Clinical and research laboratories spin small sample tubes to separate cells, proteins and nucleic acids. Many of these samples spoil when warm, so the laboratories need a refrigerated benchtop centrifuge for 1.5 and 2 ml microtubes. It does short runs all day, is loaded by one standing person and shares a bench with other equipment. Larger rotors will follow, and the same machine must take them.

The tubes are closed polypropylene: body 10.8 mm, rim 13 mm, length 39 to 40.6 mm. Users wipe the chamber with 70% ethanol and autoclave the rotor at 121 °C. Condensate must not reach the bench or live parts. We expect to sell 1,500 machines a year.

| Need | Target or limit |
|---|---|
| Tubes per run | at least 24 |
| Force at the tube tips | at least 18,000 × g |
| Samples at top speed, 25 °C room | held at 4 °C |
| Later rotors | up to 280 mm across |
| Bench space, lid open | 720 mm wide, 650 mm deep, 820 mm high |
| Loading edge above bench | at most 310 mm |
| Mass | at most 80 kg, for two people to lift |
| Lid | opens at least 60°, stays up, shuts with at most 60 N |
| Supply | 230 V through an IEC 60320 C14 inlet, 10 A |
| Safety | IEC 61010-2-020: lid locked while the rotor turns, fragments of a burst rotor contained |
| Power failure | samples can be recovered with a hand tool |
| Works cost | at most €2,600 |

# The design

**1. Speed, energy and heat come first**

A bought 750 W induction motor runs at 14,000 rpm, or 1,466 rad/s. At that speed 18,000 × g needs a radius of 18,000 × 9.81 / 1,466² = 82 mm. I put the tube tips at 93 mm, which gives 20,400 × g. The program's 20,800 × g is for the outermost edge of the bores, at 95 mm.

Two loads follow.
- **Burst energy.** The rotor weighs 2.2 kg and is 104 mm in radius. Taken as a plain disc it stores ¼ × 2.2 × 0.104² × 1,466² = about 13 kJ.
- **Air friction.** For a plain disc, ½ × 0.009 × 1.27 × 1,466³ × 0.104⁵ = about 220 W, all of it released in the chamber.

**2. Thirty tubes in one ring**

The bores lean at 45° with their mouths on a 66.5 mm radius. Thirty of them have a pitch of 13.9 mm there, just enough for 13 mm rims. A filled tube pulls outward with 0.0025 × 1,466² × 0.08 = about 430 N. The tubes therefore stand on the bore floors, with their rims just clear of the metal.

The rotor is turned from 7075-T6. A free ring at its rim speed carries 2,810 × 152² = 65 MPa. The bores raise this locally and leave only 4.4 mm of wall outside them, so I want the strongest common aluminium here. The peak stress at the bores and hub seat, and the fatigue life under short runs all day, still have to be worked out before release.

**3. A rotor that comes off and survives the autoclave**

Aluminium would wear on the shaft, so a stainless hub is shrunk in with 0.06 mm of interference on 32 mm. Heating to 121 °C takes away about 0.02 mm of that, and top speed a similar amount.

The hub sits on a 1 in 2.5 cone. A captive M8 nut at 5 N m pulls it down with about 5 / (0.2 × 0.008) = 3.1 kN. The nut's last two turns bear on its retaining ring and jack the rotor 2.5 mm off the cone.

The rotor's own lid seals with an O-ring squeezed 17%. It has 0.3 mm of play on diameter, so a warm lid enters a cold rotor.

**4. Cooling beside the chamber, motor under it**

- **Compressor below the chamber:** it stands 170 mm above the chassis floor. With a 157 mm bowl on top, the edge would be at 23 + 170 + 157 = 350 mm, over the 310 mm limit.
- **Compressor behind the chamber:** it is 150 mm wide and would stretch the closed depth from 551 to about 700 mm, over the 650 mm limit.
- **Compressor at the right:** this uses width, where there is room to spare.

The motor drives directly, and its neck rises 30 mm through the bowl floor to save height. It stands on three rubber mounts on a round plate. The motor leaves downward through a 224 mm hatch, together with the plate that closes it, so drive service leaves the refrigerant circuit closed.

**5. Steel close to the rotor**

The guard is a rolled ring of 4 mm S355, 380 mm inside and 177 mm high. It weighs 6.7 kg. The same thickness as four walls of 620 × 500 mm would weigh about 12 kg, nearly 6 kg more for two people to lift. The ring is welded to a shelf on four posts and ends 1 mm below the deck. Its two pipe notches stay above the rotor body.

**6. Holding 4 °C**

Thermoelectric modules would draw more power than the heat they move, and both would have to leave the cabinet. A compressor rated 380 W at −10 °C leaves 160 W above the 220 W of disc friction. The drag on the rotor's 55 mm high side, the heat through the foam and the motor's heat must come out of that; whether it is enough isn't shown until they are added up.

Nearly five turns of 8 mm copper tube are soldered to a spun 304 bowl, 340 mm inside and 324 mm at its narrowest. Foam fills the 18.5 mm out to the guard, with 10.5 mm of it outside the coil. The suction line runs in three directions to absorb compressor shake, and comes down over the drip tray. The bowl drains through a falling hose into the same tray.

**7. One gas spring and a stiff lid**

The lid weighs about 6 kg. When open it pulls down with about 5 N m, while the spring gives 220 N × 54 mm = 12 N m, so it stays up. A second spring would cost more and stand where the inverter is. One spring twists the lid, so a 40 × 20 × 2 mm box beam is welded across the pressed steel pan. The soft gasket lip bends only 1.5 mm, which keeps the closing force low.

**8. A lock that holds without power**

Separate locks left and right could disagree. One shaft instead carries two cranks, whose pins swing into two strikers on the lid, 374 mm apart. They stop at 95°, 5° past dead centre, and a worm gear motor holds them there.

Two lid switches and a lock switch in series must close before the inverter is enabled. The board must also withhold the lock motor's supply until the rotor stands still. Without power, eight turns of a hex key on the 30:1 worm turn the cranks 96°, enough to release the lid.

**9. Where the cost aim decides**

Deck, sides and bay front are one folded 2 mm blank, because a moulding tool of that size would weigh on 1,500 machines a year. Moulds are kept for the fascia, lid shell and small covers. The inverter is a standard unit, which avoids developing and approving a power stage.

**Making**
- Chassis, panels and brackets: laser-cut and bent steel, zinc plated; the housing is powder coated. All edges of the housing, base and rear panel blanks are brushed between cutting and bending.
- Bowl: spun, with corner radii of at least 4 mm in 1 mm sheet.
- Lid pan: pressed. Guard ring: laser-cut, rolled and welded at one seam.
- Coil and refrigerant lines: bent copper tube. Foam: moulded round bowl and coil.
- Latch cranks and levers: laser-cut 8 mm plate with reamed holes.
- Rotor, hub, nut and rotor lid: turned. Rotor and rotor lid are anodised and balanced.
- Front panel, lid shell, tray and motor cover: injection moulded with draft. Lid liner: thermoformed.
- Gasket, boot and surrounds: moulded EPDM.
- Bought: motor, inverter, compressor, condenser with fan, gear motor, gas spring, supply, switches, sensors, mounts and fasteners.

**Assembly**
1. Fit feet, tray rails and drain elbow to the base.
2. Raise the drive through the hatch. Fit the lock motor, posts, and shelf with guard.
3. Fit compressor and condenser. Lower in the foamed bowl with its coil, braze, evacuate and charge.
4. Fit boot, motor cover, gas spring and rear panel, then wire the panel.
5. Lower the housing, already carrying latch and hinges. Fit gasket and link.
6. Fit the lid, then the front panel, tray and rotor. Test earth, interlock, speed and cooling.

**Check against the brief**
- Tubes: met, 30.
- Force: met, 20,400 × g at the tips.
- 4 °C at top speed: to be tested; the air friction is an estimate.
- Later rotors: met for room, with 22 mm all round a 280 mm rotor. Each needs its own containment test.
- Bench space: met. 638 mm wide over screw heads, 584 mm deep and 738 mm high with the lid open.
- Loading edge: met, 278 mm at the gasket lip.
- Mass: met by estimate. Cabinet and chassis 18, compressor 10.5, motor 7, guard and shelf 9, lid 6, the rest 15: about 66 kg.
- Lid: 69°, met, and it stays up. Shutting force is estimated at 53 N, to be tested.
- Supply: open. The budget of 1,650 W is 7.2 A only at a power factor of 1. The inverter's rectifier and the compressor draw more, and the inlet's 10 A is reached at 1,650 / (230 × 10) = 0.72. The current is to be measured during run-up with the compressor on; if it exceeds 10 A, the inverter is set to a gentler run-up, which spreads the rotor's 13 kJ over more time.
- Lid lock: provided; the standstill release is to be tested.
- Containment: to be tested. No sum here proves that the 4 mm ring holds a burst.
- Recovery without power: met, eight turns of a key.
- Condensate: led from bowl and suction line to the tray; to be tested in damp air.
- Autoclave and ethanol: materials and fits are chosen for both, except the lid liner: ethanol can stress-crack its ABS, so a resistant plastic must be chosen for it; repeated cycles are to be tested.
- Works cost: not costed, so the €2,600 stays open until bought parts, made parts and assembly are priced. The folded cabinet, standard inverter and single gas spring serve it.

One trade-off remains in the cabinet. The large housing, base and rear panel blanks cannot be tumbled with the small brackets. Left raw, their edges would cut whoever lifts or services the machine, so all of them are brushed after laser cutting and before bending, at the cost of some handling time per machine.

design.py (build123d, millimetres) builds the pieces and their assembly, and ends with product, the parts list, where each made piece names the folder of its shop programs. Its other words: bodies: what moves as one, the first standing still; joins: how the copies of a body hold; joints: a tree, each at 0 in the pose drawn; stops: copies that meet at the end of a range; loops: pins that close a linkage; followers: pushed along until they touch; springs: their two ends; order: each copy with the way it comes from, and how far; show: about six seconds of the product at work; tube: a soft hose that may be pinched shut; bends: pressed aside as the other moves; yearly: how many are made in a year; spec: the ratings, loads, sizes and flows of such a product; harnesses: wires and cables with their ends, holds and runs, cut to length. Part 1 of 3:

FILE: design.py
"""Refrigerated benchtop centrifuge with a 30 x 1.5/2 ml fixed-angle rotor: 14,000 rpm, 20,800 x g, -9 to +40 C."""
from math import atan2, cos, degrees, dist, radians, sin, sqrt, tan

from build123d import *


BOTTOM = (Align.CENTER, Align.CENTER, Align.MIN)
TOP = (Align.CENTER, Align.CENTER, Align.MAX)
CUT = Mode.SUBTRACT
PRESS = 0.03  # interference of pins and bushes in reamed holes
SHRINK = 0.06  # interference of the rotor's shrink fits, matched within 0.01; they stay tight at top speed and in the autoclave
CLINCH = {4: (5.4, 7.9), 5: (6.4, 8.7)}  # self-clinching nuts: hole, body
TAP_DRILL = {4: 3.3, 5: 4.2, 6: 5, 8: 6.8}


def polar(radius, angle):
    return radius * cos(radians(angle)), radius * sin(radians(angle))


# Cabinet: the origin is on the bench, under the front left corner
WIDTH, DEPTH, DECK_Z, SKIRT_Z = 634, 512, 270, 18
SKIN, PLATE, WALL = 2, 3, 3  # panel steel, chassis steel, mouldings
BAY_X, SEAM_Y = 471, 23
DECK_LIP = 18  # stiffens the deck's front edge and takes the panel hooks
CX, CY = 236, 272  # the rotor's axis
BASE_Z, BASE_RIM = 20, 24
FLOOR_Z = BASE_Z + PLATE
FIT = 0.5  # play between the housing and what it is lowered over
REAR_Y = DEPTH - 2 * SKIN - FIT
REAR = Plane((0, REAR_Y, 0), (1, 0, 0), (0, -1, 0))  # inner face of the rear panel
FEET = [(x, y) for x in (42, 598) for y in (38, 470)]
SIDE_SCREW_Y, REAR_SCREW_X = (60, 266, 472), (40, 317, 594)
LOW_SCREW_Z, HIGH_SCREW_Z = 35, 255
VENT, VENT_PITCH = (64, 5), 10

# Front panel and keypad: places on the fascia are measured from its top left corner
FASCIA_ANGLE, FASCIA_LENGTH, LOWER_Y = 22, 97, 4
FASCIA = Plane((0, 0, DECK_Z), (1, 0, 0), (0, *polar(1, 180 - FASCIA_ANGLE)))
FRONT_SCREWS, RELEASE = [(15, 80), (457, 80)], (252.5, 55)
FRONT_HOLES = [(p, 4.5) for p in FRONT_SCREWS] + [(RELEASE, 7)]
FILM_AT, FILM, FILM_T, KEY_RISE = (340, -44.5), (202, 73), 0.3, 0.6
DISPLAY_AT, DISPLAY_VIEW, DISPLAY_BEZEL = (305, -31), (99, 13), (109, 24)
KEYS = [((x, -64), (13, 16)) for x in (261.5, 280, 313, 346)] + [((x, y), (22, 15)) for x in (383.5, 415) for y in (-26, -45.5, -65)]
BOARD_AT, BOARD, BOARD_T, BOARD_DROP = (336, -47), (216, 72), 1.6, 12.9
BOARD_SCREWS = [(234, -18), (246, -77), (329, -77), (372, -18), (437, -18), (399, -77)]
HOOK_X, HOOK_W, HOOK_SCREWS, HOOK_PLAY, HOOK_CATCH = (16, 454), 16, (-28, -43), 0.5, 7
HOOK_BOSSES = [(x, y) for x in HOOK_X for y in HOOK_SCREWS]
RELIEF_Z = BASE_Z + BASE_RIM + HOOK_CATCH + 2
KEY_STEM, KEY_TRAVEL = 13, 0.25  # the stems end 0.2 under the film
PANE_T = 0.5
DISPLAY_PINS, DISPLAY_PIN_1 = 16, (-53, 14)

# Chamber
BOWL_Z, BOWL_R, BOWL_T, BOWL_DEPTH, BOWL_HOLE = 115, 170, 1, 157, 62
GASKET_R, LID_Z = 190, 278
DRAIN_AT, PROBE_AT = (-80, -66), (85, -98)
SHELF_Z, SHELF_R, SHELF_HOLE = 87, 200, 68
POSTS, POST_D, POST_H, POST_THREAD = [polar(210, 45 + 90 * i) for i in range(4)], 20, SHELF_Z - FLOOR_Z, 16
GUARD_R, GUARD_T, GUARD_H, GUARD_SEAM = 190, 4, 177, 0.5  # it ends 1 under the deck
GUARD_NOTCHES, GUARD_NOTCH = [(11, 4), (311, 23)], 23  # for capillary and suction line: from, through (degrees); depth
JACKET_Z = SHELF_Z + PLATE

# Drive and rotor
MOUNTS, MOUNT_H, EAR_T = [polar(90, 60 + 120 * i) for i in range(3)], 30, 8
HATCH_R, MOTOR_PLATE_R, HATCH_SCREWS = 112, 136, [polar(124, 30 + 60 * i) for i in range(6)]  # the drive comes out downward on its plate
MOTOR_Z, MOTOR_H, MOTOR_NECK, BOOT_NECK = BASE_Z + MOUNT_H, 95, 50, 52
COVER_Z, COVER_SCREWS = MOTOR_Z + MOTOR_H + 2, [polar(31, 90 + 120 * i) for i in range(3)]
COVER_R, COVER_SKIRT, COVER_COLLAR = 63, 16, 10
TILT_SENSOR_AT = polar(70, 300)
ROTOR_Z, PLACES, TUBE_ANGLE, MOUTH = 168, 30, 45, (66.5, 22.5)
TUBE_BORE, TUBE_DEPTH = 11, 34.8  # 1.5 and 2 ml microtubes stand on the bore's floor, their rims just clear
CODE_RING, CODE_R = (42, -14), 35  # radius, underside; the magnets pass 7 over their sensor
MAGNETS = [(0, -CODE_R), (0, CODE_R)]
ROTOR_OUTSIDE = [(99, -16), (104, -11), (104, -1), (82, 21), (82, 38.5), (81.5, 39)]
ROTOR_MOUTH, ROTOR_BORE, HUB_FLANGE = 77, 16, 28
ROTOR_WELL = [(ROTOR_MOUTH + 1, 39), (ROTOR_MOUTH, 37.5), (ROTOR_MOUTH, 33), (54, 10), (ROTOR_BORE, 10)]
ROTOR_UNDERSIDE = [(86, -16), (70, 0), (ROTOR_BORE, 0)]
CONE = [(8.5, -6), (6, 6.5)]  # the shaft's seat, 1 in 2.5
HUB_SEAT = ROTOR_BORE + SHRINK / 2
HUB_OUTSIDE = [(13, 56), (15, 54), (15, 13), (HUB_SEAT, 10), (HUB_SEAT, 0), (HUB_FLANGE, 0), (HUB_FLANGE, -6)]
HUB_WELL, NUT_SEAT, HUB_THREAD, HUB_PITCH = 11, 25, (38, 56), 3  # M30 x 3 for the rotor lid's knob
HUB_RELIEF, HUB_GROOVE = (13, 33, 38), (11.5, 53, 54.1)  # radius, from, to; the groove is for a DIN 472 ring 22 x 1
NUT_OUTSIDE = [(6, 29), (6.5, 28.5), (6.5, 20.5), (10.8, 20.5), (10.8, 0)]
NUT_THREAD, NUT_SOCKET, NUT_TURNS = 19, 8, 8
NUT_RISE = 1.25 * NUT_TURNS
NUT_JACK = NUT_SEAT + NUT_OUTSIDE[2][1] + NUT_RISE - HUB_GROOVE[1]  # the nut's last two turns bear on its ring and jack the rotor so far off the cone
ROTOR_LID_AT, ROTOR_LID_T, ROTOR_LID_H, ROTOR_LID_HOLE, ROTOR_LID_ROUND = (548, 305), 4, 11, 19.2, 4
ROTOR_LID_TOP = [(58, ROTOR_LID_H), (75, 9.5), (79, 5.5)]
SKIRT_R = ROTOR_MOUTH - 0.15  # a warm lid enters a chilled rotor, and its O-ring centres it
ROTOR_LID_SKIRT = [(ROTOR_MOUTH - 0.5, 0), (SKIRT_R, 0.5), (SKIRT_R, 5.5)]
ROTOR_LID_HOLLOW = [(73.5, 0), (72.5, ROTOR_LID_H - ROTOR_LID_T), (ROTOR_LID_HOLE, ROTOR_LID_H - ROTOR_LID_T)]
SEAL_GROOVE = (ROTOR_MOUTH - 1.65, 1.35, 4)  # a 2 mm O-ring is squeezed 17%
KNOB_OUTSIDE = [(18, -8), (18.5, -7.5), (18.5, -ROTOR_LID_T - 0.2), (19, -ROTOR_LID_T - 0.2), (19, 0), (23, 0), (23, 11.5), (21.5, 13)]
KNOB_COLLAR = (KNOB_OUTSIDE[1][0] - PRESS, KNOB_OUTSIDE[0][1], KNOB_OUTSIDE[2][1], 22)  # bore, from, to, outside

# Lid: drawn shut about the rotor's axis, z = 0 on its underside
LID_ANGLE, HINGE_Y, HINGE_X, HINGE_BORE, HINGE_PIN = 69, 498, 158, 4.1, 8
HINGE_Z = LID_Z + HINGE_BORE
LEAF, LEAF_T, KNUCKLE, LEAF_SCREWS = (58, 18), 2.5, 17.5, [(-19, -23), (19, -23)]
BLOCK, BLOCK_TOP, BLOCK_ROUND, BLOCK_GAP = (20, 16), 6.5, 4, 18
BLOCK_BORE, BLOCK_SCREW, BLOCK_THREAD = 7, 14.5, 10  # the pin bottoms in both blocks and sets their gap
LID_MID, SHELL, SHELL_MID, SHELL_RIM, SHELL_TOP = -11, (460, 485), -3.5, 10, 57
LID_PLATE, LID_PLATE_H, LID_FOAM_T, LID_FOAM_R = (444, 454), 30, 6, 152
BEAM, BEAM_AT, BEAM_LENGTH = (40, 20, 2, 4), (0, -150, 16), LID_PLATE[0] - 2 * SKIN - 0.4  # width, height, wall, corner
SHELL_SCREWS = [(s * 212, -206) for s in (-1, 1)] + [(s * 206, 196) for s in (-1, 1)]
SHELL_SLOT = (6, 4.5)  # under the screws' heads; they point at the lid's middle and take up the shell's shrinkage
LINER_R, LINER_T, LINER_SCREWS, PORT_R = 184, 2, [polar(97, 90 * i) for i in range(4)], 19
SHUT = Pos(CX, CY, LID_Z)
LID = Pos(0, HINGE_Y, HINGE_Z) * Rot(X=-LID_ANGLE) * Pos(0, -HINGE_Y, -HINGE_Z) * SHUT
STRUT_X, STRUT_ON_LID, CLEVIS_PIN, GROMMET_Y = 39, 154, 17, 432
CLEVIS_W, CLEVIS_GAP, CLEVIS_LENGTH = 18, 11, 18
CLEVIS_PIN_OUTSIDE, CLEVIS_PIN_GROOVE = [(3.6, 20.4), (3.97, 20), (3.97, 0), (5.5, 0), (5.5, -1.5)], (3, CLEVIS_W + 0.2, CLEVIS_W + 1.1)  # DIN 6799 clip 6
STRUT_LENGTH, STRUT_BODY, STRUT_RISER, STRUT_PLATE = 285, 142, 20, (34, 70)
STRUT_HEAD = (LID * Pos(STRUT_X - CX, STRUT_ON_LID, -CLEVIS_PIN)).position
STRUT_RISE = STRUT_HEAD.Z - FLOOR_Z - STRUT_RISER - CLEVIS_PIN
STRUT_FOOT = STRUT_HEAD - Vector(0, sqrt(STRUT_LENGTH ** 2 - STRUT_RISE ** 2), STRUT_RISE)
STRUT_WAY = (STRUT_HEAD - STRUT_FOOT).normalized()
STRUT_STROKE = STRUT_LENGTH - dist((CY + STRUT_ON_LID, LID_Z - CLEVIS_PIN), (STRUT_FOOT.Y, STRUT_FOOT.Z))
STRUT = Plane(STRUT_FOOT, (1, 0, 0), STRUT_WAY)

# Latch: two crank pins swing into the strikers and go past dead centre
LATCH_Y, LATCH_Z, STRIKER_X, STRIKER_T, SLOT_Y = 66, 245, 187, 4, 64
THROW, CRANK_W, CRANK_T, CRANK_PIN, LOCK_ANGLE = 14, 17, 8, 8, 95
CHEEK_X, CRANK_X, BRACKET_W, BRACKET_DROP = 174, 175.3, 56, 41
BRACKET_STUDS, STOP_AT = [(-19, -16), (-19, 16)], (16, 12)
LOCK_SWITCH_AT, SWITCH_HOLES, LID_SWITCH_TRAVEL = (-17.9, -16.5), 9.5, 4
SWITCH_HOLE = 3.5  # lets the lock switch be set 0.75 each way
LEVER, LEVER_X, LEVER_ANGLE, LINK_W = 20, 222, 235, 12
WORM = 14  # from the worm's axis, which the release key turns, up to the output shaft
GEAR_X, GEAR_Z = RELEASE[0] - 16.5, RELEASE[1] + WORM
GEAR_SCREWS, GEAR_FEET = [(y, z) for y in (-13, 35) for z in (-22, 10)], [(20, -10), (20, 32)]
LINK = LATCH_Z - GEAR_Z
LINK_PIN_OUTSIDE = [(2.6, -5.5), (2.95, -5.1), (2.95, -0.5), (4, -0.5), (4, 0)]
LINK_PIN_SHANK, LINK_PIN_GROOVE = [(4, 0), (3 + PRESS / 2, 0), (3 + PRESS / 2, 7), (2.7, 7.8)], (2.5, -4.6, -3.7)  # the shank is knurled

# Cooling and drain
COMPRESSOR_AT, COMPRESSOR_FEET, BUFFER_H = (548, 150), [(x, y) for x in (-35, 35) for y in (-85, 85)], 15
CONDENSER_AT, CONDENSER_FEET, FAN_Z = (609, 390), [(x, y) for x in (-26, 4) for y in (-98, 50)], 115
COIL_D, COIL_WALL, COIL_Z, COIL_START, COIL_TURNS, COIL_PITCH, COIL_LEAD = 8, 0.8, 152, 30, 4.75, 21.8, 16
COIL_R = BOWL_R + BOWL_T + COIL_D / 2
COIL_WAY, COIL_IN = Vector(*polar(1, COIL_START + 90)), Vector(*polar(-1, COIL_START))
COIL_MOUTH = Vector(CX, CY, COIL_Z) - COIL_IN * COIL_R - COIL_WAY * COIL_LEAD
CAPILLARY_TUBE, HOT_GAS_TUBE = (2, 0.55), (6, 0.8)  # diameter, wall
SOCKET = 8  # depth of each brazed joint
# start, heading, side of the first bend; then feeds, turns about the tube and bends (angle, radius, pitch)
# the suction line's legs in three directions take up the compressor's shake, and it comes down over the tray, far from the terminals
SUCTION = [("BEND", 120, 24), ("FEED", 115), ("TURN", 180), ("BEND", 90, 24), ("FEED", 16), ("TURN", -90), ("BEND", 90, 24)]
SUCTION_OUT, SUCTION_DROP = 150, 70
EVAPORATOR = (COIL_MOUTH, COIL_WAY, COIL_IN, [("FEED", COIL_LEAD), ("BEND", 360 * COIL_TURNS, COIL_R, COIL_PITCH), ("FEED", SUCTION_OUT), ("TURN", 180), *SUCTION, ("FEED", SUCTION_DROP)])
CAPILLARY = (COIL_MOUTH + COIL_WAY * 12, -COIL_WAY, (0, 0, 1), [("FEED", 36), ("BEND", 90, 8), ("FEED", 88), ("TURN", -137), ("BEND", 90, 8), ("FEED", 90), ("TURN", -90), ("BEND", 3600, 15, 3.5), ("FEED", 48), ("TURN", 90), ("BEND", 90, 8), ("FEED", 150),
                                                                 ("TURN", 180), ("BEND", 180, 10), ("FEED", 14)])
# the hot gas line's long loop takes up the compressor's shake
HOT_GAS = ((584, 213, 197), (0, 0, 1), (0, -1, 0), [("FEED", 24), ("BEND", 90, 15), ("FEED", 90), ("TURN", 90), ("BEND", 180, 15), ("FEED", 138), ("TURN", -90), ("BEND", 90, 15), ("FEED", 24)])
REDUCER_OUTSIDE = [(2.9, 8), (3.15, 7.5), (3.15, 0), (4, 0), (4, -2)]
NIPPLE_OUTSIDE, NIPPLE_HEAD = [(2.9, -26), (3.6, -21), (3.6, -11), (5, -11), (5, -4), (14, -4), (14, -BOWL_T)], 11.95  # its head lies flush in the floor
NIPPLE_DISH = [(11, 0), (4, -2.5), (2, -2.5)]
LAGGING_D, LAGGING_FROM = 20, 60  # the straight is lagged from inside the foam, and the loop, once brazed, down to the compressor's stub
TRAY_X, TRAY, TRAY_RIM, TRAY_Z, TRAY_GRIP = 509, (100, 148, 10), 110, 13, 16
RAIL_Y, RAIL_LENGTH, RAIL_SCREWS, ELBOW_AT = 14, 136, (18, 118), (490, 26)

# On the rear panel: places and screw patterns
INVERTER_AT, INVERTER_HOLES = (454, 150), (60, 131)
SUPPLY_AT, SUPPLY_HOLES = (345, 175), (62, 74)
RELAY_AT, RELAY_HOLES = (530, 200), 47.6
RESISTOR_AT, RESISTOR_HOLES = (270, 180), 108
INLET_AT, EARTH_AT = (525, 90), (558, 62)
# Earth studs of the rear panel, the base (two) and the housing: inner face, sheet thickness
EARTHS = [(REAR.location * Pos(*EARTH_AT), SKIN), (Pos(545, 480, FLOOR_Z), PLATE), (Pos(95, 70, FLOOR_Z), PLATE), (Pos(SKIN, 36, 75) * Rot(Y=90), SKIN)]
TIES = [(325, 105, 90), (430, 110, 90), (445, 300, 90), (505, 400, 90), (505, 335, 90), (385, 325, 60), (400, 480, 0), (437, 205, 90), (410, 452, 150)]  # x, y, angle
HOSE_TIES = {"Tall": (160, 95, 90, 19), "Low": (290, 26, 0, 12)}  # x, y, angle, height: the drain hose falls all the way
DECK_TIES = [(x, 37) for x in (102, 200, 330)]


def grid(at, pitch):
    return [(at[0] + i * pitch[0] / 2, at[1] + j * pitch[1] / 2) for i in (-1, 1) for j in (-1, 1)]


def pair(at, pitch):
    return [(at[0], at[1] + j * pitch / 2) for j in (-1, 1)]


def about(at, points):
    return [(at[0] + x, at[1] + y) for x, y in points]


def groove(radius, low, high, outer):
    return [(radius, low), (outer, low), (outer, high), (radius, high)]


def turned(points, angle=360):
    """A body of revolution about z from (radius, z) corners."""
    with BuildPart() as body:
        with BuildSketch(Plane.XZ):
            Polygon(*points, align=None)
        revolve(axis=Axis.Z, revolution_arc=angle)
    return body.part


def skin(line, thickness):
    """A shell about z whose inside follows the line."""
    with BuildPart() as shell:
        with BuildSketch(Plane.XZ):
            with BuildLine():
                add(line.offset_2d(thickness, side=Side.RIGHT))
            make_face()
        revolve(axis=Axis.Z)
    return shell.part


def flange(corner, inward, rise, width, length, t):
    """A leg of sheet and its bend (inside radius t), from the outside corner along inward x rise."""
    with BuildPart() as leg:
        with BuildSketch(Plane(corner, inward, Vector(inward).cross(Vector(rise)))):
            with Locations((2 * t, 2 * t)):
                Circle(2 * t)
                Circle(t, mode=CUT)
            Rectangle(2 * t, 2 * t, align=Align.MIN, mode=Mode.INTERSECT)
            with Locations((0, 2 * t)):
                Rectangle(t, length - 2 * t, align=Align.MIN)
        extrude(amount=width)
    return leg.part


def block(x, y, z):
    return Solid.make_box(x[1] - x[0], y[1] - y[0], z[1] - z[0], Plane((x[0], y[0], z[0])))


def rod(start, way, d, length):
    return Solid.make_cylinder(d / 2, length, Plane(start, z_dir=way))


def threaded(start, way, m, depth):
    """A blind tapped hole, with its tap drill going on below the thread."""
    return rod(start, way, m, depth) + rod(start, way, TAP_DRILL[m], depth + 0.6 * m)


def run(start, heading, toward, moves):
    """The centre line of a bent tube."""
    at, heading, toward, edges = Vector(start), Vector(heading).normalized(), Vector(toward).normalized(), []
    for move, size, *bend in moves:
        if move == "TURN":
            toward = toward.rotate(Axis((0, 0, 0), heading), size)
        elif move == "FEED":
            edges.append(Edge.make_line(at, at + heading * size))
        else:
            radius, pitch = (*bend, 0)[:2]
            frame = Plane(at + toward * radius, -toward, heading.cross(toward))
            edges.append(frame * (Edge.make_helix(pitch, pitch * size / 360, radius) if pitch else Edge.make_circle(radius, start_angle=0, end_angle=size)))
            heading, toward = (v.rotate(Axis((0, 0, 0), frame.z_dir), size) for v in (heading, toward))
        at = edges[-1] @ 1 if edges else at
    return edges


def pipe(path, d, wall=None):
    with BuildPart() as tube:
        line = Wire(run(*path))
        with BuildSketch(Plane(path[0], z_dir=path[1])):
            Circle(d / 2)
            if wall:
                Circle(d / 2 - wall, mode=CUT)
        sweep(path=line, transition=Transition.TRANSFORMED)
    return tube.part


SUCTION_END, CAPILLARY_END, HOT_GAS_END = (run(*path)[-1] @ 1 for path in (EVAPORATOR, CAPILLARY, HOT_GAS))
DRIER_LENGTH = 80  # it stands on the capillary's end, so that liquid covers its outlet
LIQUID = (CAPILLARY_END + Vector(0, 0, DRIER_LENGTH - 2 * SOCKET), (0, 0, 1), (1, 0, 0), [("FEED", 18), ("BEND", 180, 12), ("FEED", 18)])
LIQUID_END, COIL_EXIT = run(*LIQUID)[-1] @ 1, run(*EVAPORATOR)[2]
LAGGING = (COIL_EXIT @ 0 + (COIL_EXIT % 0) * LAGGING_FROM, COIL_EXIT % 0, (COIL_EXIT % 0).cross(Vector(0, 0, 1)), [("FEED", SUCTION_OUT - LAGGING_FROM)])
LOOP_LAGGING = (COIL_EXIT @ 1, *LAGGING[1:3], [*SUCTION, ("FEED", SUCTION_DROP - SOCKET)])


# ---- Cabinet

def make_base():
    front, left, right, bend = LOWER_Y + WALL, SKIN + FIT, WIDTH - SKIN - FIT, 2 * PLATE
    with BuildPart() as base:
        add(block((left + bend + 1, right - bend - 1), (front + bend, REAR_Y - bend), (0, PLATE)))
        add(block((left + bend, right - bend), (SEAM_Y + 3, REAR_Y - bend - 3), (0, PLATE)))
        add(flange((left, REAR_Y - bend - 3, 0), (1, 0, 0), (0, 0, 1), REAR_Y - bend - SEAM_Y - 6, BASE_RIM, PLATE))
        add(flange((right, SEAM_Y + 3, 0), (-1, 0, 0), (0, 0, 1), REAR_Y - bend - SEAM_Y - 6, BASE_RIM, PLATE))
        add(flange((right - bend - 1, REAR_Y, 0), (0, -1, 0), (0, 0, 1), right - left - 2 * bend - 2, BASE_RIM, PLATE))
        add(flange((left + bend + 1, front, 0), (0, 1, 0), (0, 0, 1), right - left - 2 * bend - 2, BASE_RIM, PLATE))
        for (x, z), side in zip(FRONT_SCREWS, (1, -1)):  # ears for the front panel
            add(block(sorted((x - side * 6, x + side * 20)), (front, front + PLATE), (BASE_RIM, z - BASE_Z + 10)))
            add(rod((x, front, z - BASE_Z), (0, 1, 0), CLINCH[4][0], PLATE), mode=CUT)
        for y in SIDE_SCREW_Y:
            add(rod((0, y, LOW_SCREW_Z - BASE_Z), (1, 0, 0), CLINCH[4][0], WIDTH), mode=CUT)
        for x in REAR_SCREW_X:
            add(rod((x, REAR_Y, LOW_SCREW_Z - BASE_Z), (0, -1, 0), CLINCH[4][0], PLATE), mode=CUT)
        for d, places in ((2 * HATCH_R, [(CX, CY)]), (CLINCH[5][0], about((CX, CY), HATCH_SCREWS)), (14, [(SUCTION_END.X, SUCTION_END.Y)]),  # the last lets drips through to the tray
                          (9, FEET + about((CX, CY), POSTS)), (6.6, cooling_screws() + [(STRUT_X, STRUT_FOOT.Y), ELBOW_AT]),
                          (5.5, about((GEAR_X - PLATE, LATCH_Y), GEAR_FEET)), (4.5, rail_screws()), (4, base_studs())):
            with Locations(*places):
                Hole(d / 2)
    return base.part


def make_motor_plate():
    with BuildPart() as plate:
        with BuildSketch():
            Circle(MOTOR_PLATE_R)
            with GridLocations(1, VENT_PITCH, 1, 9):  # the motor's fan draws room air here
                SlotOverall(*VENT, mode=CUT)
            for d, places in ((9, MOUNTS), (5.5, HATCH_SCREWS)):
                with Locations(*places):
                    Circle(d / 2, mode=CUT)
        extrude(amount=PLATE)
    return plate.part


def base_studs():
    return [(at.position.X, at.position.Y) for at, _ in EARTHS[1:3]]


def cooling_screws():
    return about(COMPRESSOR_AT, COMPRESSOR_FEET) + about(CONDENSER_AT, CONDENSER_FEET)


def rail_screws():
    return [(TRAY_X + s * (TRAY_RIM / 2 + 4), RAIL_Y + y) for s in (-1, 1) for y in RAIL_SCREWS]


def block_screws():
    return [(CX + s * HINGE_X + k * (BLOCK_GAP / 2 + BLOCK_SCREW), HINGE_Y) for s in (-1, 1) for k in (-1, 1)]


def latch_studs():
    return [(CX + s * (CHEEK_X + x), LATCH_Y + y) for s in (-1, 1) for x, y in BRACKET_STUDS]


def make_housing():
    """Deck, sides and bay front from one blank; z = 0 is the deck."""
    bend, high = 2 * SKIN, DECK_Z - SKIRT_Z
    with BuildPart() as housing:
        add(block((bend, WIDTH - bend), (SEAM_Y + bend, DEPTH - bend), (-SKIN, 0)))
        add(block((BAY_X, WIDTH - bend), (bend, SEAM_Y + bend), (-SKIN, 0)))
        add(flange((BAY_X - SKIN, SEAM_Y, 0), (0, 1, 0), (0, 0, -1), BAY_X - SKIN - bend, DECK_LIP, SKIN))
        add(flange((0, SEAM_Y + bend, 0), (1, 0, 0), (0, 0, -1), DEPTH - SEAM_Y - 2 * bend, high, SKIN))
        add(flange((WIDTH, DEPTH - bend, 0), (-1, 0, 0), (0, 0, -1), DEPTH - 2 * bend, high, SKIN))
        add(flange((WIDTH - bend, 0, 0), (0, 1, 0), (0, 0, -1), WIDTH - bend - BAY_X, high, SKIN))
        add(flange((bend, DEPTH, 0), (0, -1, 0), (0, 0, -1), WIDTH - 2 * bend, 24, SKIN))
        legs = (-high, -bend - 1)  # the legs reach on to close the corners
        add(block((0, SKIN), (SEAM_Y, SEAM_Y + bend), legs))
        add(block((WIDTH - bend, WIDTH), (0, SKIN), legs))
        add(block((WIDTH - SKIN, WIDTH), (SKIN + 0.3, bend), legs))
        for x in (0, WIDTH - SKIN):
            add(block((x, x + SKIN), (DEPTH - bend, DEPTH - SKIN - 0.3), legs))
        with BuildSketch():
            with Locations((CX, CY)):
                Circle(BOWL_R + 3)
            with Locations((CX - STRIKER_X, SLOT_Y), (CX + STRIKER_X, SLOT_Y)):
                SlotOverall(44, 13, rotation=90)
            with Locations((STRUT_X, GROMMET_Y)):
                RectangleRounded(28, 50, 10)
            with Locations(*block_screws()):
                Circle(2.75)
            with Locations(*latch_studs()):
                Circle(2)
        extrude(amount=-SKIN, mode=CUT)
        with BuildSketch(Plane.YZ):  # air inlet on the left
            with Locations((85, -135)):
                with GridLocations(VENT_PITCH, VENT[0] + 8, 8, 2):
                    SlotOverall(*VENT, rotation=90)
        extrude(amount=SKIN, mode=CUT)
        with BuildSketch(Plane.YZ.offset(WIDTH)):  # air outlet behind the condenser
            with Locations((CONDENSER_AT[1], -122)):
                with GridLocations(VENT[0] + 8, VENT_PITCH, 3, 19):
                    SlotOverall(*VENT)
        extrude(amount=-SKIN, mode=CUT)
        for y in SIDE_SCREW_Y:
            add(rod((0, y, LOW_SCREW_Z - DECK_Z), (1, 0, 0), 4.5, WIDTH), mode=CUT)
        for x in REAR_SCREW_X:
            add(rod((x, DEPTH, HIGH_SCREW_Z - DECK_Z), (0, -1, 0), 4.5, SKIN), mode=CUT)
        add(rod(EARTHS[3][0].position - Vector(0, 0, DECK_Z), (-1, 0, 0), 4, SKIN), mode=CUT)
    return housing.part


def unit_studs():
    return grid(INVERTER_AT, INVERTER_HOLES) + pair(RELAY_AT, RELAY_HOLES) + pair(RESISTOR_AT, RESISTOR_HOLES)


def make_rear_panel():
    with BuildPart() as panel:
        with BuildSketch():
            with Locations((3, BASE_Z)):
                Rectangle(WIDTH - 6, DECK_Z - BASE_Z - 6, align=Align.MIN)
            with Locations((140, 145)):
                with GridLocations(VENT[0] + 8, VENT_PITCH, 3, 17):
                    SlotOverall(*VENT, mode=CUT)
            with Locations(INLET_AT):
                RectangleRounded(27.5, 47.5, 2, mode=CUT)  # IEC 60320 C14 module
            for d, places in ((4, unit_studs() + [EARTH_AT]), (CLINCH[4][0], [(x, HIGH_SCREW_Z) for x in REAR_SCREW_X]),
                              (4.5, [(x, LOW_SCREW_Z) for x in REAR_SCREW_X]), (3.4, grid(SUPPLY_AT, SUPPLY_HOLES))):
                with Locations(*places):
                    Circle(d / 2, mode=CUT)
        extrude(amount=-SKIN)
    return panel.part


def front_body(inset):
    """The front panel's outside, or with an inset the room behind it, in the fascia's frame."""
    back, right = SEAM_Y - 0.3 + inset / 3, BAY_X - 2
    with BuildPart() as fascia:
        with BuildSketch(Plane.XY.offset(-inset)):
            with Locations((1 + inset, -FASCIA_LENGTH + inset)):
                Rectangle(right - 1 - 2 * inset, FASCIA_LENGTH + 60, align=Align.MIN)
        extrude(amount=-110)
        draft(fascia.faces().filter_by(Axis.Z, reverse=True), Plane.XY.offset(-inset), 0.8)
        add(FASCIA.to_local_coords(block((-10, WIDTH), (-60, SEAM_Y + 60), (0, DECK_Z - inset))), mode=Mode.INTERSECT)
        fillet([e for e in fascia.edges() if e.bounding_box().max.Z > -inset - 0.1], 4.5 - inset)
    with BuildPart() as lower:
        flare = (back - LOWER_Y) / (SEAM_Y - LOWER_Y)
        with BuildSketch(Plane.XY.offset(SKIRT_Z - 10 * inset)) as plan:
            Polygon((5 + inset, LOWER_Y + inset), (right - 2 - inset, LOWER_Y + inset), (right - 2 - inset + 1.5 * flare, back), (5 + inset - 4 * flare, back), align=None)
            fillet(plan.vertices().group_by(Axis.Y)[0], 4 - inset)
        extrude(amount=165 - SKIRT_Z + 11 * inset)
    with BuildPart() as body:
        add(fascia.part)
        add(FASCIA.to_local_coords(block((-10, WIDTH), (back, 200), (-100, 300))), mode=CUT)
        add(FASCIA.to_local_coords(lower.part))
        fillet(body.edges(Select.NEW).sort_by(SortBy.LENGTH)[-1], (WALL + inset) / 2)  # the root of the overhang
    return body.part


def front_relief():
    """Where the base's front flange passes the panel's right wall."""
    return FASCIA.to_local_coords(block((BAY_X - 12, BAY_X), (LOWER_Y + WALL, 2 * SEAM_Y), (0, RELIEF_Z)))


def make_front_panel(drilled=True):
    with BuildPart() as panel:
        add(front_body(0))
        add([front_body(WALL), front_relief()], mode=CUT)
        with BuildSketch(Plane.XY.offset(-WALL)):
            with Locations(*BOARD_SCREWS, *HOOK_BOSSES):
                Circle(3.3)
        extrude(amount=WALL - BOARD_DROP, taper=1)
        with Locations(*[(*p, -WALL) for p in BOARD_SCREWS + HOOK_BOSSES]):
            Cone(1.2, 1.08, BOARD_DROP - WALL, align=TOP, mode=CUT)
        with BuildSketch():
            with Locations(FILM_AT):
                RectangleRounded(FILM[0] + 1, FILM[1] + 1, 2.5)
        extrude(amount=-FILM_T, mode=CUT)
        with BuildSketch():
            with Locations(DISPLAY_AT):
                RectangleRounded(DISPLAY_BEZEL[0] + 1.5, DISPLAY_BEZEL[1] + 1.5, 1)
            with Locations(*[at for at, _ in KEYS]):
                Circle(3.5)
        extrude(amount=-WALL, mode=CUT)
        if drilled:
            for (x, z), d in FRONT_HOLES:
                add(FASCIA.to_local_coords(rod((x, LOWER_Y, z), (0, 1, 0), d, WALL)), mode=CUT)
    return panel.part


HOOK_Z = DECK_Z - DECK_LIP - 1.5 - SKIN


def make_panel_hook():
    """It rises behind the deck's lip; z = 0 is the underside of its level web."""
    seat = Plane(FASCIA.from_local_coords((0, 0, -BOARD_DROP - SKIN)) - Vector(0, 0, HOOK_Z), FASCIA.x_dir, FASCIA.z_dir)
    back, top, sides = SEAM_Y + 2 * SKIN + HOOK_PLAY, DECK_Z - DECK_LIP + HOOK_CATCH - HOOK_Z, []
    for t in (0, SKIN):
        toe = seat.from_local_coords((0, HOOK_SCREWS[1] - 7, t))
        sides.append([(back - t, top), (back - t, t), (toe.Y + (t - toe.Z) * tan(radians(FASCIA_ANGLE)), t), (toe.Y, toe.Z)])
    with BuildPart() as hook:
        with BuildSketch(Plane.YZ) as section:
            Polygon(*sides[1], *sides[0][::-1], align=None)
            for radius, corners in ((2 * SKIN, (sides[0][1], sides[1][2])), (SKIN, (sides[1][1], sides[0][2]))):
                fillet([section.vertices().sort_by_distance(corner)[0] for corner in corners], radius)
        extrude(amount=HOOK_W / 2, both=True)
        for y in HOOK_SCREWS:
            add(rod(seat.from_local_coords((0, y)), seat.z_dir, 3.4, SKIN), mode=CUT)
    return hook.part


def key_domes(level):
    with BuildPart() as domes:
        with BuildSketch(Plane.XY.offset(level)):
            for at, (w, h) in KEYS:
                with Locations(at):
                    RectangleRounded(w + 2 * KEY_RISE, h + 2 * KEY_RISE, 2 + KEY_RISE)
        extrude(amount=KEY_RISE, taper=45)
    return domes.part


def film_outline():
    with BuildSketch() as outline:
        with Locations(FILM_AT):
            RectangleRounded(*FILM, 2)
        with Locations(DISPLAY_AT):
            RectangleRounded(*DISPLAY_VIEW, 1, mode=CUT)
    return outline.face()


def make_keypad_film():
    with BuildPart() as film:
        extrude(film_outline(), amount=-FILM_T)
        add(key_domes(0))
        add(key_domes(-FILM_T), mode=CUT)
    return film.part


def make_display_pane():
    """It is glued behind the film's opening, and seals it."""
    with BuildPart() as pane:
        with BuildSketch():
            RectangleRounded(*DISPLAY_BEZEL, 1)
        extrude(amount=PANE_T)
    return pane.part


def make_control_board():
    with BuildPart() as board:
        with BuildSketch():
            with Locations(BOARD_AT):
                Rectangle(*BOARD)
            with Locations(*BOARD_SCREWS):
                Circle(1.6, mode=CUT)
        extrude(amount=BOARD_T)
    return board.part


def make_tray():
    w, length, h = TRAY
    with BuildPart() as tray:
        with BuildSketch():
            with Locations((0, length / 2)):
                RectangleRounded(TRAY_RIM - 0.8, length, 2)
            with Locations((0, (RAIL_Y - TRAY_GRIP) / 2)):
                RectangleRounded(TRAY_RIM + 10, RAIL_Y + TRAY_GRIP, 1)  # the grip meets the rails' ends
        extrude(amount=-2)
        with BuildSketch():
            with Locations((0, 1.5 - TRAY_GRIP)):
                SlotOverall(TRAY_RIM + 6, 2)  # lip for a finger
        extrude(amount=3, taper=3)
        for inset, level, mode in ((0, -2, Mode.ADD), (2, 0, CUT)):
            with BuildSketch(Plane.XY.offset(level)):
                with Locations((0, length / 2 + 2)):
                    RectangleRounded(w - 2 * inset, length - 10 - 2 * inset, 8 - inset)
            extrude(amount=2 - h, taper=3, mode=mode)
        fillet(tray.edges().group_by(Axis.Z)[0], 3.5)
        fillet(tray.edges().filter_by_position(Axis.Z, 1.9 - h, 2.1 - h).filter_by(Plane.XY), 1.5)
    return tray.part


RAIL_SECTION = [(-4, 0), (-4, TRAY_Z - BASE_Z - 2), (-8, TRAY_Z - BASE_Z - 2), (-8, TRAY_Z - BASE_Z - 4), (4, TRAY_Z - BASE_Z - 4), (4, 0)]


def make_tray_rail():
    with BuildPart() as rail:
        with BuildSketch(Plane.XZ):
            Polygon(*RAIL_SECTION, align=None)
        extrude(amount=RAIL_LENGTH / 2, both=True)
        with Locations(*[(0, y - RAIL_LENGTH / 2) for y in RAIL_SCREWS]):
            Hole(2)
    return rail.part


# ---- Chamber

def bowl_line():
    step = BOWL_R - 8
    return Wire(FilletPolyline((BOWL_HOLE, 0), (step, 0), (step, 21), (BOWL_R, 28), (BOWL_R, BOWL_DEPTH), radius=(16, 5, 5)).edges())


def make_bowl():
    with BuildPart() as bowl:
        add(skin(BOWL_LINE, BOWL_T))
        with Locations(DRAIN_AT):
            Hole(NIPPLE_HEAD + 0.05)
        with Locations(PROBE_AT):
            Hole(4.1)
    return bowl.part


GASKET_GRIP = 0.3  # its groove is that much narrower than the bowl's edge, which it grips; it pulls off for service
GASKET_LIP = [(167, 1.6), (168.5, 2.9), (164, 7.5), (163.2, 6.9)]  # the shut lid bends it down from 7.5 to 6


def make_gasket():
    rim, top = BOWL_Z + BOWL_DEPTH - DECK_Z, LID_Z - LINER_T - DECK_Z - 1
    with BuildPart() as gasket:
        with BuildSketch(Plane.XZ) as section:
            Polygon((BOWL_R - 2.5, -22), (BOWL_R + GASKET_GRIP, -22), (BOWL_R + GASKET_GRIP, rim), (BOWL_R + BOWL_T, rim), (BOWL_R + BOWL_T, -SKIN), (BOWL_R + 2.5, -SKIN), (BOWL_R + 2.5, 0),
                    (GASKET_R, 0), (GASKET_R - 0.5, top), (BOWL_R - 4, top), align=None)
            fillet(section.vertices().group_by(Axis.Y)[-1], 4.5)
            Polygon(*GASKET_LIP, align=None)
        revolve(axis=Axis.Z)
    return gasket.part


def deck_grommet(outside, height, hole, opening):
    """A rubber surround whose bead snaps under the deck; each size is (width, length, corner)."""
    with BuildPart() as ring:
        with BuildSketch():
            RectangleRounded(*outside)
        extrude(amount=height)
        fillet(ring.edges().group_by(Axis.Z)[-1], 3.5)
        with BuildSketch():
            RectangleRounded(*hole)
        extrude(amount=-SKIN)
        with BuildSketch(Plane.XY.offset(-SKIN)):
            RectangleRounded(hole[0] + 1.2, hole[1] + 1.2, hole[2] + 0.6)
        extrude(amount=-2, taper=25)
        with BuildSketch():
            RectangleRounded(*opening)
        extrude(amount=height, both=True, mode=CUT)
    return ring.part


def make_slot_surround():
    return deck_grommet((30, 54, 9), 7, (12.8, 43.8, 6.3), (7, 38, 3))


def make_strut_grommet():
    return deck_grommet((35, 57, 14), 5, (27.8, 49.8, 9.9), (24, 46, 8))


def make_shelf():
    with BuildPart() as shelf:
        with BuildSketch():
            Circle(SHELF_R)
            with Locations(*POSTS):
                Circle(18)
                Circle(4.5, mode=CUT)
            Circle(SHELF_HOLE, mode=CUT)
            with Locations(DRAIN_AT, PROBE_AT):
                Circle(14, mode=CUT)
        extrude(amount=PLATE)
    return shelf.part


def make_post():
    with BuildPart() as post:
        Cylinder(POST_D / 2, POST_H, align=BOTTOM)
        add([threaded((0, 0, 0), (0, 0, 1), 8, POST_THREAD), threaded((0, 0, POST_H), (0, 0, -1), 8, POST_THREAD)], mode=CUT)
    return post.part


def make_guard_ring():
    with BuildPart() as ring:
        with BuildSketch():
            Circle(GUARD_R + GUARD_T)
            Circle(GUARD_R, mode=CUT)
            with Locations((0, GUARD_R)):
                Rectangle(GUARD_SEAM, 4 * GUARD_T, mode=CUT)
        extrude(amount=GUARD_H)
        for start, angle in GUARD_NOTCHES:
            with Locations(Rot(Z=start)):
                add(turned(groove(GUARD_R - 1, GUARD_H - GUARD_NOTCH, GUARD_H, GUARD_R + 2 * GUARD_T), angle), mode=CUT)
    return ring.part


def jacket_body():
    """All the room between bowl and guard ring, up to the deck; z = 0 is the bowl's floor."""
    foot, top, outer = JACKET_Z - BOWL_Z, DECK_Z - SKIN - BOWL_Z, GUARD_R - 0.5
    with BuildPart() as body:
        add(turned([(SHELF_HOLE, foot), (outer, foot), (outer, top), (BOWL_HOLE, top), (BOWL_HOLE, -7), (SHELF_HOLE, -13)]))
        add(skin(BOWL_LINE, BOWL_T), mode=CUT)
        add(body.solids().sort_by(Axis.Z)[-1], mode=CUT)
        with Locations(PROBE_AT):
            Hole(14)
        with Locations(DRAIN_AT):
            add(turned([(0, foot), (14, foot), (14, NIPPLE_OUTSIDE[2][1]), *NIPPLE_OUTSIDE[3:], (0, -BOWL_T)]), mode=CUT)
    return body.part


def taped(start, heading, r):
    """The section of the coil under the tape that holds it to the bowl."""
    with BuildSketch(Plane(start, Vector(0, 0, 1).cross(heading), heading)) as section:
        Circle(r)
        Rectangle(r + 0.5, 2 * r, align=(Align.MIN, Align.CENTER))
    return section.sketch.face()


def foamed_in():
    """What lies in the foam: coil, lead-in, lead-out, lagging and capillary, in the jacket's frame."""
    r, start = COIL_D / 2 + 0.1, COIL_MOUTH + COIL_WAY * COIL_LEAD
    quarter = Solid.sweep(taped(start, COIL_WAY, r), run(start, COIL_WAY, COIL_IN, [("BEND", 90, COIL_R, COIL_PITCH)])[0], is_frenet=True)
    rooms = [Pos(CX, CY, k * COIL_PITCH / 4) * Rot(Z=90 * k) * Pos(-CX, -CY) * quarter for k in range(round(4 * COIL_TURNS))]
    for at, way, length in ((COIL_MOUTH - COIL_WAY * 2, COIL_WAY, COIL_LEAD + 3), (COIL_EXIT @ 0 - COIL_EXIT % 0, COIL_EXIT % 0, LAGGING_FROM + 2)):
        rooms.append(Solid.extrude(taped(at, way, r + 0.2), way * length))
    rooms += [rod(*LAGGING[:2], LAGGING_D, 45), pipe((*CAPILLARY[:3], [*CAPILLARY[3][:5], ("FEED", 8)]), CAPILLARY_TUBE[0] + 0.1)]
    return [Pos(-CX, -CY, -BOWL_Z) * room for room in rooms]


def make_lagging(path):
    return pipe(path, LAGGING_D, (LAGGING_D - COIL_D) / 2)


def make_jacket():  # foamed onto the bowl and its coil in a fixture
    with BuildPart() as jacket:
        add(jacket_body())
        for room in FOAMED_IN:
            add(room, mode=CUT)
    return jacket.part


BOOT_TOP = COVER_Z - BOWL_Z + 0.4  # the cover squeezes its flange by 0.4
BOOT_INSIDE = [(38, BOOT_TOP), (38, BOOT_TOP - 2.4), (MOTOR_NECK, BOOT_TOP - 2.4), (MOTOR_NECK, 10), (60, 0)]


def make_boot():
    with BuildPart() as boot:
        add(turned([(78, 0), (77, 3), (60, 3), (BOOT_NECK, 11), (BOOT_NECK, BOOT_TOP), *BOOT_INSIDE]))
    return boot.part


def make_motor_cover():
    with BuildPart() as cover:
        with BuildSketch(Plane.XZ) as section:
            Polygon((20.3, 0), (59, 0), (60, -COVER_SKIRT), (COVER_R, -COVER_SKIRT), (61.8, WALL), (23, WALL), (22.7, COVER_COLLAR), (20, COVER_COLLAR), align=None)
            for corner, radius in (((61.8, WALL), 4), ((59, 0), WALL / 2), ((23, WALL), WALL / 2), ((20.3, 0), 4)):
                fillet(section.vertices().sort_by_distance(corner)[0], radius)
        revolve(axis=Axis.Z)
        with Locations(*COVER_SCREWS):
            Cylinder(4.5, 2, align=TOP)
            Hole(2.25)
        with Locations((0, -39, WALL)):  # thin window over the rotor sensor
            Box(13, 26, 0.8, align=TOP, mode=CUT)
    return cover.part


def make_drain_nipple():
    with BuildPart() as nipple:
        add(turned([(2, NIPPLE_OUTSIDE[0][1]), *NIPPLE_OUTSIDE, (NIPPLE_HEAD, -BOWL_T), (NIPPLE_HEAD, 0), *NIPPLE_DISH]))
    return nipple.part


def make_evaporator():
    return pipe(EVAPORATOR, COIL_D, COIL_WALL)


def make_capillary():
    return pipe(CAPILLARY, *CAPILLARY_TUBE)


def make_hot_gas_line():
    return pipe(HOT_GAS, *HOT_GAS_TUBE)


def make_liquid_line():
    return pipe(LIQUID, *HOT_GAS_TUBE)


def make_reducer():
    with BuildPart() as reducer:
        add(turned([(1.05, 8), *REDUCER_OUTSIDE, (1.05, -2)]))
    return reducer.part


# ---- Rotor

def tube_place(k):
    """The mouth of a tube bore; z points out of it."""
    return Rot(Z=90 + 360 * k / PLACES) * Pos(MOUTH[0], 0, MOUTH[1]) * Rot(Y=-TUBE_ANGLE)


def make_rotor():
    with BuildPart() as rotor:
        add(turned(ROTOR_OUTSIDE + ROTOR_WELL + ROTOR_UNDERSIDE[::-1]))
        r = TUBE_BORE / 2
        with Locations(*[tube_place(k) for k in range(PLACES)]):
            add(turned([(0, 0.5), (r + 1, 0.5), (r, -0.5), (r, -TUBE_DEPTH), (0, -TUBE_DEPTH - 0.6 * r)]), mode=CUT)
    return rotor.part


def make_code_ring():
    outer, foot = CODE_RING
    with BuildPart() as ring:
        add(turned(groove(HUB_FLANGE - SHRINK / 2, foot, 0, outer)))
        with Locations(*[(*p, foot) for p in MAGNETS]):
            Cylinder(3.05, 3, align=BOTTOM, mode=CUT)
    return ring.part


def make_rotor_hub():
    with BuildPart() as hub:
        add(turned(HUB_OUTSIDE + CONE + [(CONE[1][0], NUT_SEAT), (HUB_WELL, NUT_SEAT), (HUB_WELL, HUB_OUTSIDE[0][1])]))
        add(turned(groove(*HUB_RELIEF, 20)), mode=CUT)
        add(turned(groove(*HUB_GROOVE, HUB_WELL - 1)), mode=CUT)
    return hub.part


def make_rotor_nut():
    top = NUT_OUTSIDE[0][1]
    with BuildPart() as nut:
        add(turned([*NUT_OUTSIDE, (4, 0), (4, top)]))
        with BuildSketch(Plane.XY.offset(NUT_THREAD)):
            RegularPolygon(NUT_SOCKET / 2 + 0.05, 6, major_radius=False)
        extrude(amount=top, mode=CUT)
    return nut.part


def make_rotor_lid():
    with BuildPart() as lid:
        with BuildSketch(Plane.XZ):
            with BuildLine():
                Polyline(ROTOR_LID_TOP[2], *ROTOR_LID_SKIRT[::-1], *ROTOR_LID_HOLLOW, (ROTOR_LID_HOLE, ROTOR_LID_H), *ROTOR_LID_TOP[:2])
                RadiusArc(*ROTOR_LID_TOP[1:], ROTOR_LID_ROUND)
            make_face()
        revolve(axis=Axis.Z)
        add(turned(groove(*SEAL_GROOVE, ROTOR_MOUTH)), mode=CUT)
    return lid.part


def make_rotor_knob():
    with BuildPart() as knob:
        add(turned([*KNOB_OUTSIDE, (15, KNOB_OUTSIDE[-1][1]), (15, KNOB_OUTSIDE[0][1])]))
    return knob.part


def make_knob_collar():  # a closed ring that keeps the knob in the lid
    with BuildPart() as collar:
        add(turned(groove(*KNOB_COLLAR)))
    return collar.part


# ---- Lid

def lid_pan(inset, top=LID_PLATE_H):
    with BuildPart() as pan:
        with BuildSketch(Plane.XY.offset(inset)):
            with Locations((0, LID_MID)):
                RectangleRounded(LID_PLATE[0] - 2 * inset, LID_PLATE[1] - 2 * inset, 12 - inset)
        extrude(amount=top - inset)
        fillet(pan.edges().group_by(Axis.Z)[0], 6 - inset)
    return pan.part


def leaf_screws():
    return [p for s in (-1, 1) for p in about((s * HINGE_X, HINGE_Y - CY), LEAF_SCREWS)]


STRIKER_BACK, STRIKER_TIP = -15, 7.5
STRIKER_SLOTS = [(s * STRIKER_X, LATCH_Y - CY + (STRIKER_BACK + STRIKER_TIP) / 2) for s in (-1, 1)]
STRIKER_SLOT = (STRIKER_T + 0.4, STRIKER_TIP - STRIKER_BACK + 0.4)
STANDOFF_D = 7.1
LID_HOLES = [(2 * PORT_R - 6, [(0, 0)]), (CLINCH[5][0], leaf_screws()), (STANDOFF_D, LINER_SCREWS), (6.6, [(STRUT_X - CX, STRUT_ON_LID)])]


def make_lid_plate():
    with BuildPart() as plate:
        add(lid_pan(0))
        add(lid_pan(SKIN), mode=CUT)
        for d, places in LID_HOLES:
            with Locations(*places):
                Hole(d / 2)
        with BuildSketch():
            for x, y in SHELL_SCREWS:
                with Locations((x, y)):
                    SlotOverall(*SHELL_SLOT, rotation=degrees(atan2(y, x)))
        extrude(amount=SKIN, mode=CUT)
        with Locations(*STRIKER_SLOTS):
            Box(*STRIKER_SLOT, 3 * SKIN, mode=CUT)
    return plate.part


def make_lid_beam():  # welded between the pan's sides, it keeps the one gas spring from twisting the lid
    width, high, wall, corner = BEAM
    with BuildPart() as beam:
        with BuildSketch(Plane.YZ):
            RectangleRounded(width, high, corner)
            RectangleRounded(width - 2 * wall, high - 2 * wall, corner - wall, mode=CUT)
        extrude(amount=BEAM_LENGTH / 2, both=True)
        Cylinder(2, high, align=TOP, mode=CUT)  # vent for welding
    return beam.part


def make_strut_plate():  # spreads the gas spring's pull when the lid is pushed against its stop
    with BuildPart() as plate:
        with BuildSketch():
            RectangleRounded(*STRUT_PLATE, 4)
            Circle(3.3, mode=CUT)
        extrude(amount=PLATE)
    return plate.part


def shell_body(inset):
    with BuildPart() as body:
        with BuildSketch(Plane.XY.offset(SHELL_RIM)):
            with Locations((0, SHELL_MID)):
                RectangleRounded(SHELL[0] - 2 * inset, SHELL[1] - 2 * inset, 16 - inset)
        extrude(amount=SHELL_TOP - SHELL_RIM - inset, taper=1.5)
        fillet(body.edges().group_by(Axis.Z)[-1], 10 - inset)
    return body.part


def make_lid_shell():
    roof = SHELL_TOP - WALL
    with BuildPart() as shell:
        add(shell_body(0))
        add(shell_body(WALL), mode=CUT)
        add(turned([(24, roof), (24.5, 6), (25.7, 6), (26.2, roof)]))  # sight tube
        Hole(PORT_R + 0.2)
        with Locations(*SHELL_SCREWS):
            add(turned([(2.5, SKIN), (4.5, SKIN), (5, roof + 1), (0, roof + 1), (0, roof), (2.1, roof), (2.5, SKIN + 8)]))  # for an M4 insert
    return shell.part


def liner_line():
    return Wire(FilletPolyline((0, LINER_T + LID_FOAM_T), (126, LINER_T + LID_FOAM_T), (145, 14), (155, 14), (159, LINER_T), (LINER_R, LINER_T), radius=(8, 6, 5, 3)).edges())


def make_lid_liner():
    """z points away from the lid."""
    with BuildPart() as liner:
        add(skin(LINER_LINE, LINER_T))
        Hole(PORT_R + 0.5)
        with Locations(*LINER_SCREWS):
            Hole(2.25)
    return liner.part


LID_FOAM_HOLES = [(47, [(0, 0)]), (10, LINER_SCREWS)]


def make_lid_foam():  # between the liner and the steel
    with BuildPart() as foam:
        with BuildSketch():
            Circle(LID_FOAM_R)
            for d, places in LID_FOAM_HOLES:
                with Locations(*places):
                    Circle(d / 2, mode=CUT)
        extrude(amount=LID_FOAM_T)
    return foam.part

def make_window():
    with BuildPart() as window:
        add(turned([(0, -5), (PORT_R - 0.1, -5), (PORT_R, 0), (23, 0), (23, 2), (16.2, 2), (16, -2), (0, -2)]))
    return window.part


def make_hinge_leaf():
    with BuildPart() as leaf:
        with BuildSketch(Plane.YZ):
            Circle(HINGE_BORE + LEAF_T)
            Circle(HINGE_BORE, mode=CUT)
            Rectangle(10, 10, align=Align.MAX, mode=CUT)
            with Locations((0, -HINGE_BORE)):
                Rectangle(20, LEAF_T, align=Align.MAX)
        extrude(amount=KNUCKLE / 2, both=True)
        with BuildSketch(Plane.XY.offset(-HINGE_BORE)):
            with Locations((0, LEAF_SCREWS[0][1])):
                RectangleRounded(*LEAF, 2)
            with Locations(*LEAF_SCREWS):
                Circle(2.75, mode=CUT)
        extrude(amount=-LEAF_T)
    return leaf.part


def make_hinge_block():
    foot = DECK_Z - HINGE_Z
    with BuildPart() as knuckle:
        with BuildSketch(Plane.YZ) as section:
            with Locations((0, foot)):
                Rectangle(BLOCK[1], BLOCK_TOP - foot, align=(Align.CENTER, Align.MIN))
            fillet(section.vertices().group_by(Axis.Y)[-1], BLOCK_ROUND)
        extrude(amount=BLOCK[0])
        add(rod((0, 0, 0), (1, 0, 0), HINGE_PIN - PRESS, BLOCK_BORE), mode=CUT)
        add(threaded((BLOCK_SCREW, 0, foot), (0, 0, 1), 5, BLOCK_THREAD), mode=CUT)
    return knuckle.part


CLEVIS_SECTION = [(s * x / 2, z) for s in (1, -1) for x, z in [(CLEVIS_W, 0), (CLEVIS_W, 26), (CLEVIS_GAP, 26), (CLEVIS_GAP, 8)][::s]]


def make_clevis():
    with BuildPart() as clevis:
        with BuildSketch(Plane.XZ):
            Polygon(*CLEVIS_SECTION, align=None)
        extrude(amount=CLEVIS_LENGTH / 2, both=True)
        add(rod((-10, 0, CLEVIS_PIN), (1, 0, 0), 8, 20), mode=CUT)
        Hole(3)
    return clevis.part


def make_clevis_pin():
    with BuildPart() as pin:
        add(turned([(0, CLEVIS_PIN_OUTSIDE[0][1]), *CLEVIS_PIN_OUTSIDE, (0, CLEVIS_PIN_OUTSIDE[-1][1])]))
        add(turned(groove(*CLEVIS_PIN_GROOVE, 5)), mode=CUT)
    return pin.part


# ---- Latch: flat parts are drawn across the shaft, x to the rear and y up

JAW = -THROW - CRANK_PIN / 2
STRIKER_FOOT = JAW - 8


def make_striker():
    head, shank = LID_Z + SKIN - LATCH_Z, -THROW * sin(radians(LOCK_ANGLE - 90)) - CRANK_PIN / 2
    with BuildPart() as striker:
        with BuildSketch() as outline:
            Polygon((STRIKER_BACK, STRIKER_FOOT), (STRIKER_TIP, STRIKER_FOOT), (STRIKER_TIP, JAW), (shank, JAW), (shank, -3), (STRIKER_TIP, -3), (STRIKER_TIP, head),
                    (STRIKER_TIP + 5, head), (STRIKER_TIP + 5, head + 8), (STRIKER_BACK - 5, head + 8), (STRIKER_BACK - 5, head), (STRIKER_BACK, head), align=None)
            fillet(outline.vertices().filter_by(lambda v: v.Y < 0), 2.5)
        extrude(amount=STRIKER_T)
    return striker.part


def arm(length, bore, pin):
    with BuildPart() as plate:
        with BuildSketch():
            SlotCenterPoint((length / 2, 0), (0, 0), CRANK_W)
            Circle(bore / 2, mode=CUT)
            with Locations((length, 0)):
                Circle(pin / 2, mode=CUT)
        extrude(amount=CRANK_T)
    return plate.part


def make_crank():
    with BuildPart() as crank:
        add(arm(THROW, 10, CRANK_PIN - PRESS))
        add(rod((0, -CRANK_W, CRANK_T / 2), (0, 1, 0), 3, 2 * CRANK_W), mode=CUT)
    return crank.part


def make_lever():
    with BuildPart() as lever:
        add(arm(LEVER, 10, 6))
        add(rod((0, -CRANK_W, CRANK_T / 2), (0, 1, 0), 3, 2 * CRANK_W), mode=CUT)
    return lever.part


def make_drive_crank():
    with BuildPart() as crank:
        add(arm(LEVER, 8.02, 6))
        add(rod((0, 0, CRANK_T / 2), (0, 1, 0), 4, CRANK_W), mode=CUT)
    return crank.part


SHAFT_D, SHAFT_HALF = 9.96, CRANK_X + CRANK_T
SHAFT_PINS = [(-CRANK_X - CRANK_T / 2, 90), (LEVER_X - CX + CRANK_T / 2, LEVER_ANGLE - 90), (CRANK_X + CRANK_T / 2, 90)]  # place, angle


def make_latch_shaft():
    with BuildPart() as shaft:
        Cylinder(SHAFT_D / 2, 2 * SHAFT_HALF)
        for z, angle in SHAFT_PINS:
            add(rod((*polar(-6, angle), z), polar(1, angle), 3, 12), mode=CUT)
    return shaft.part
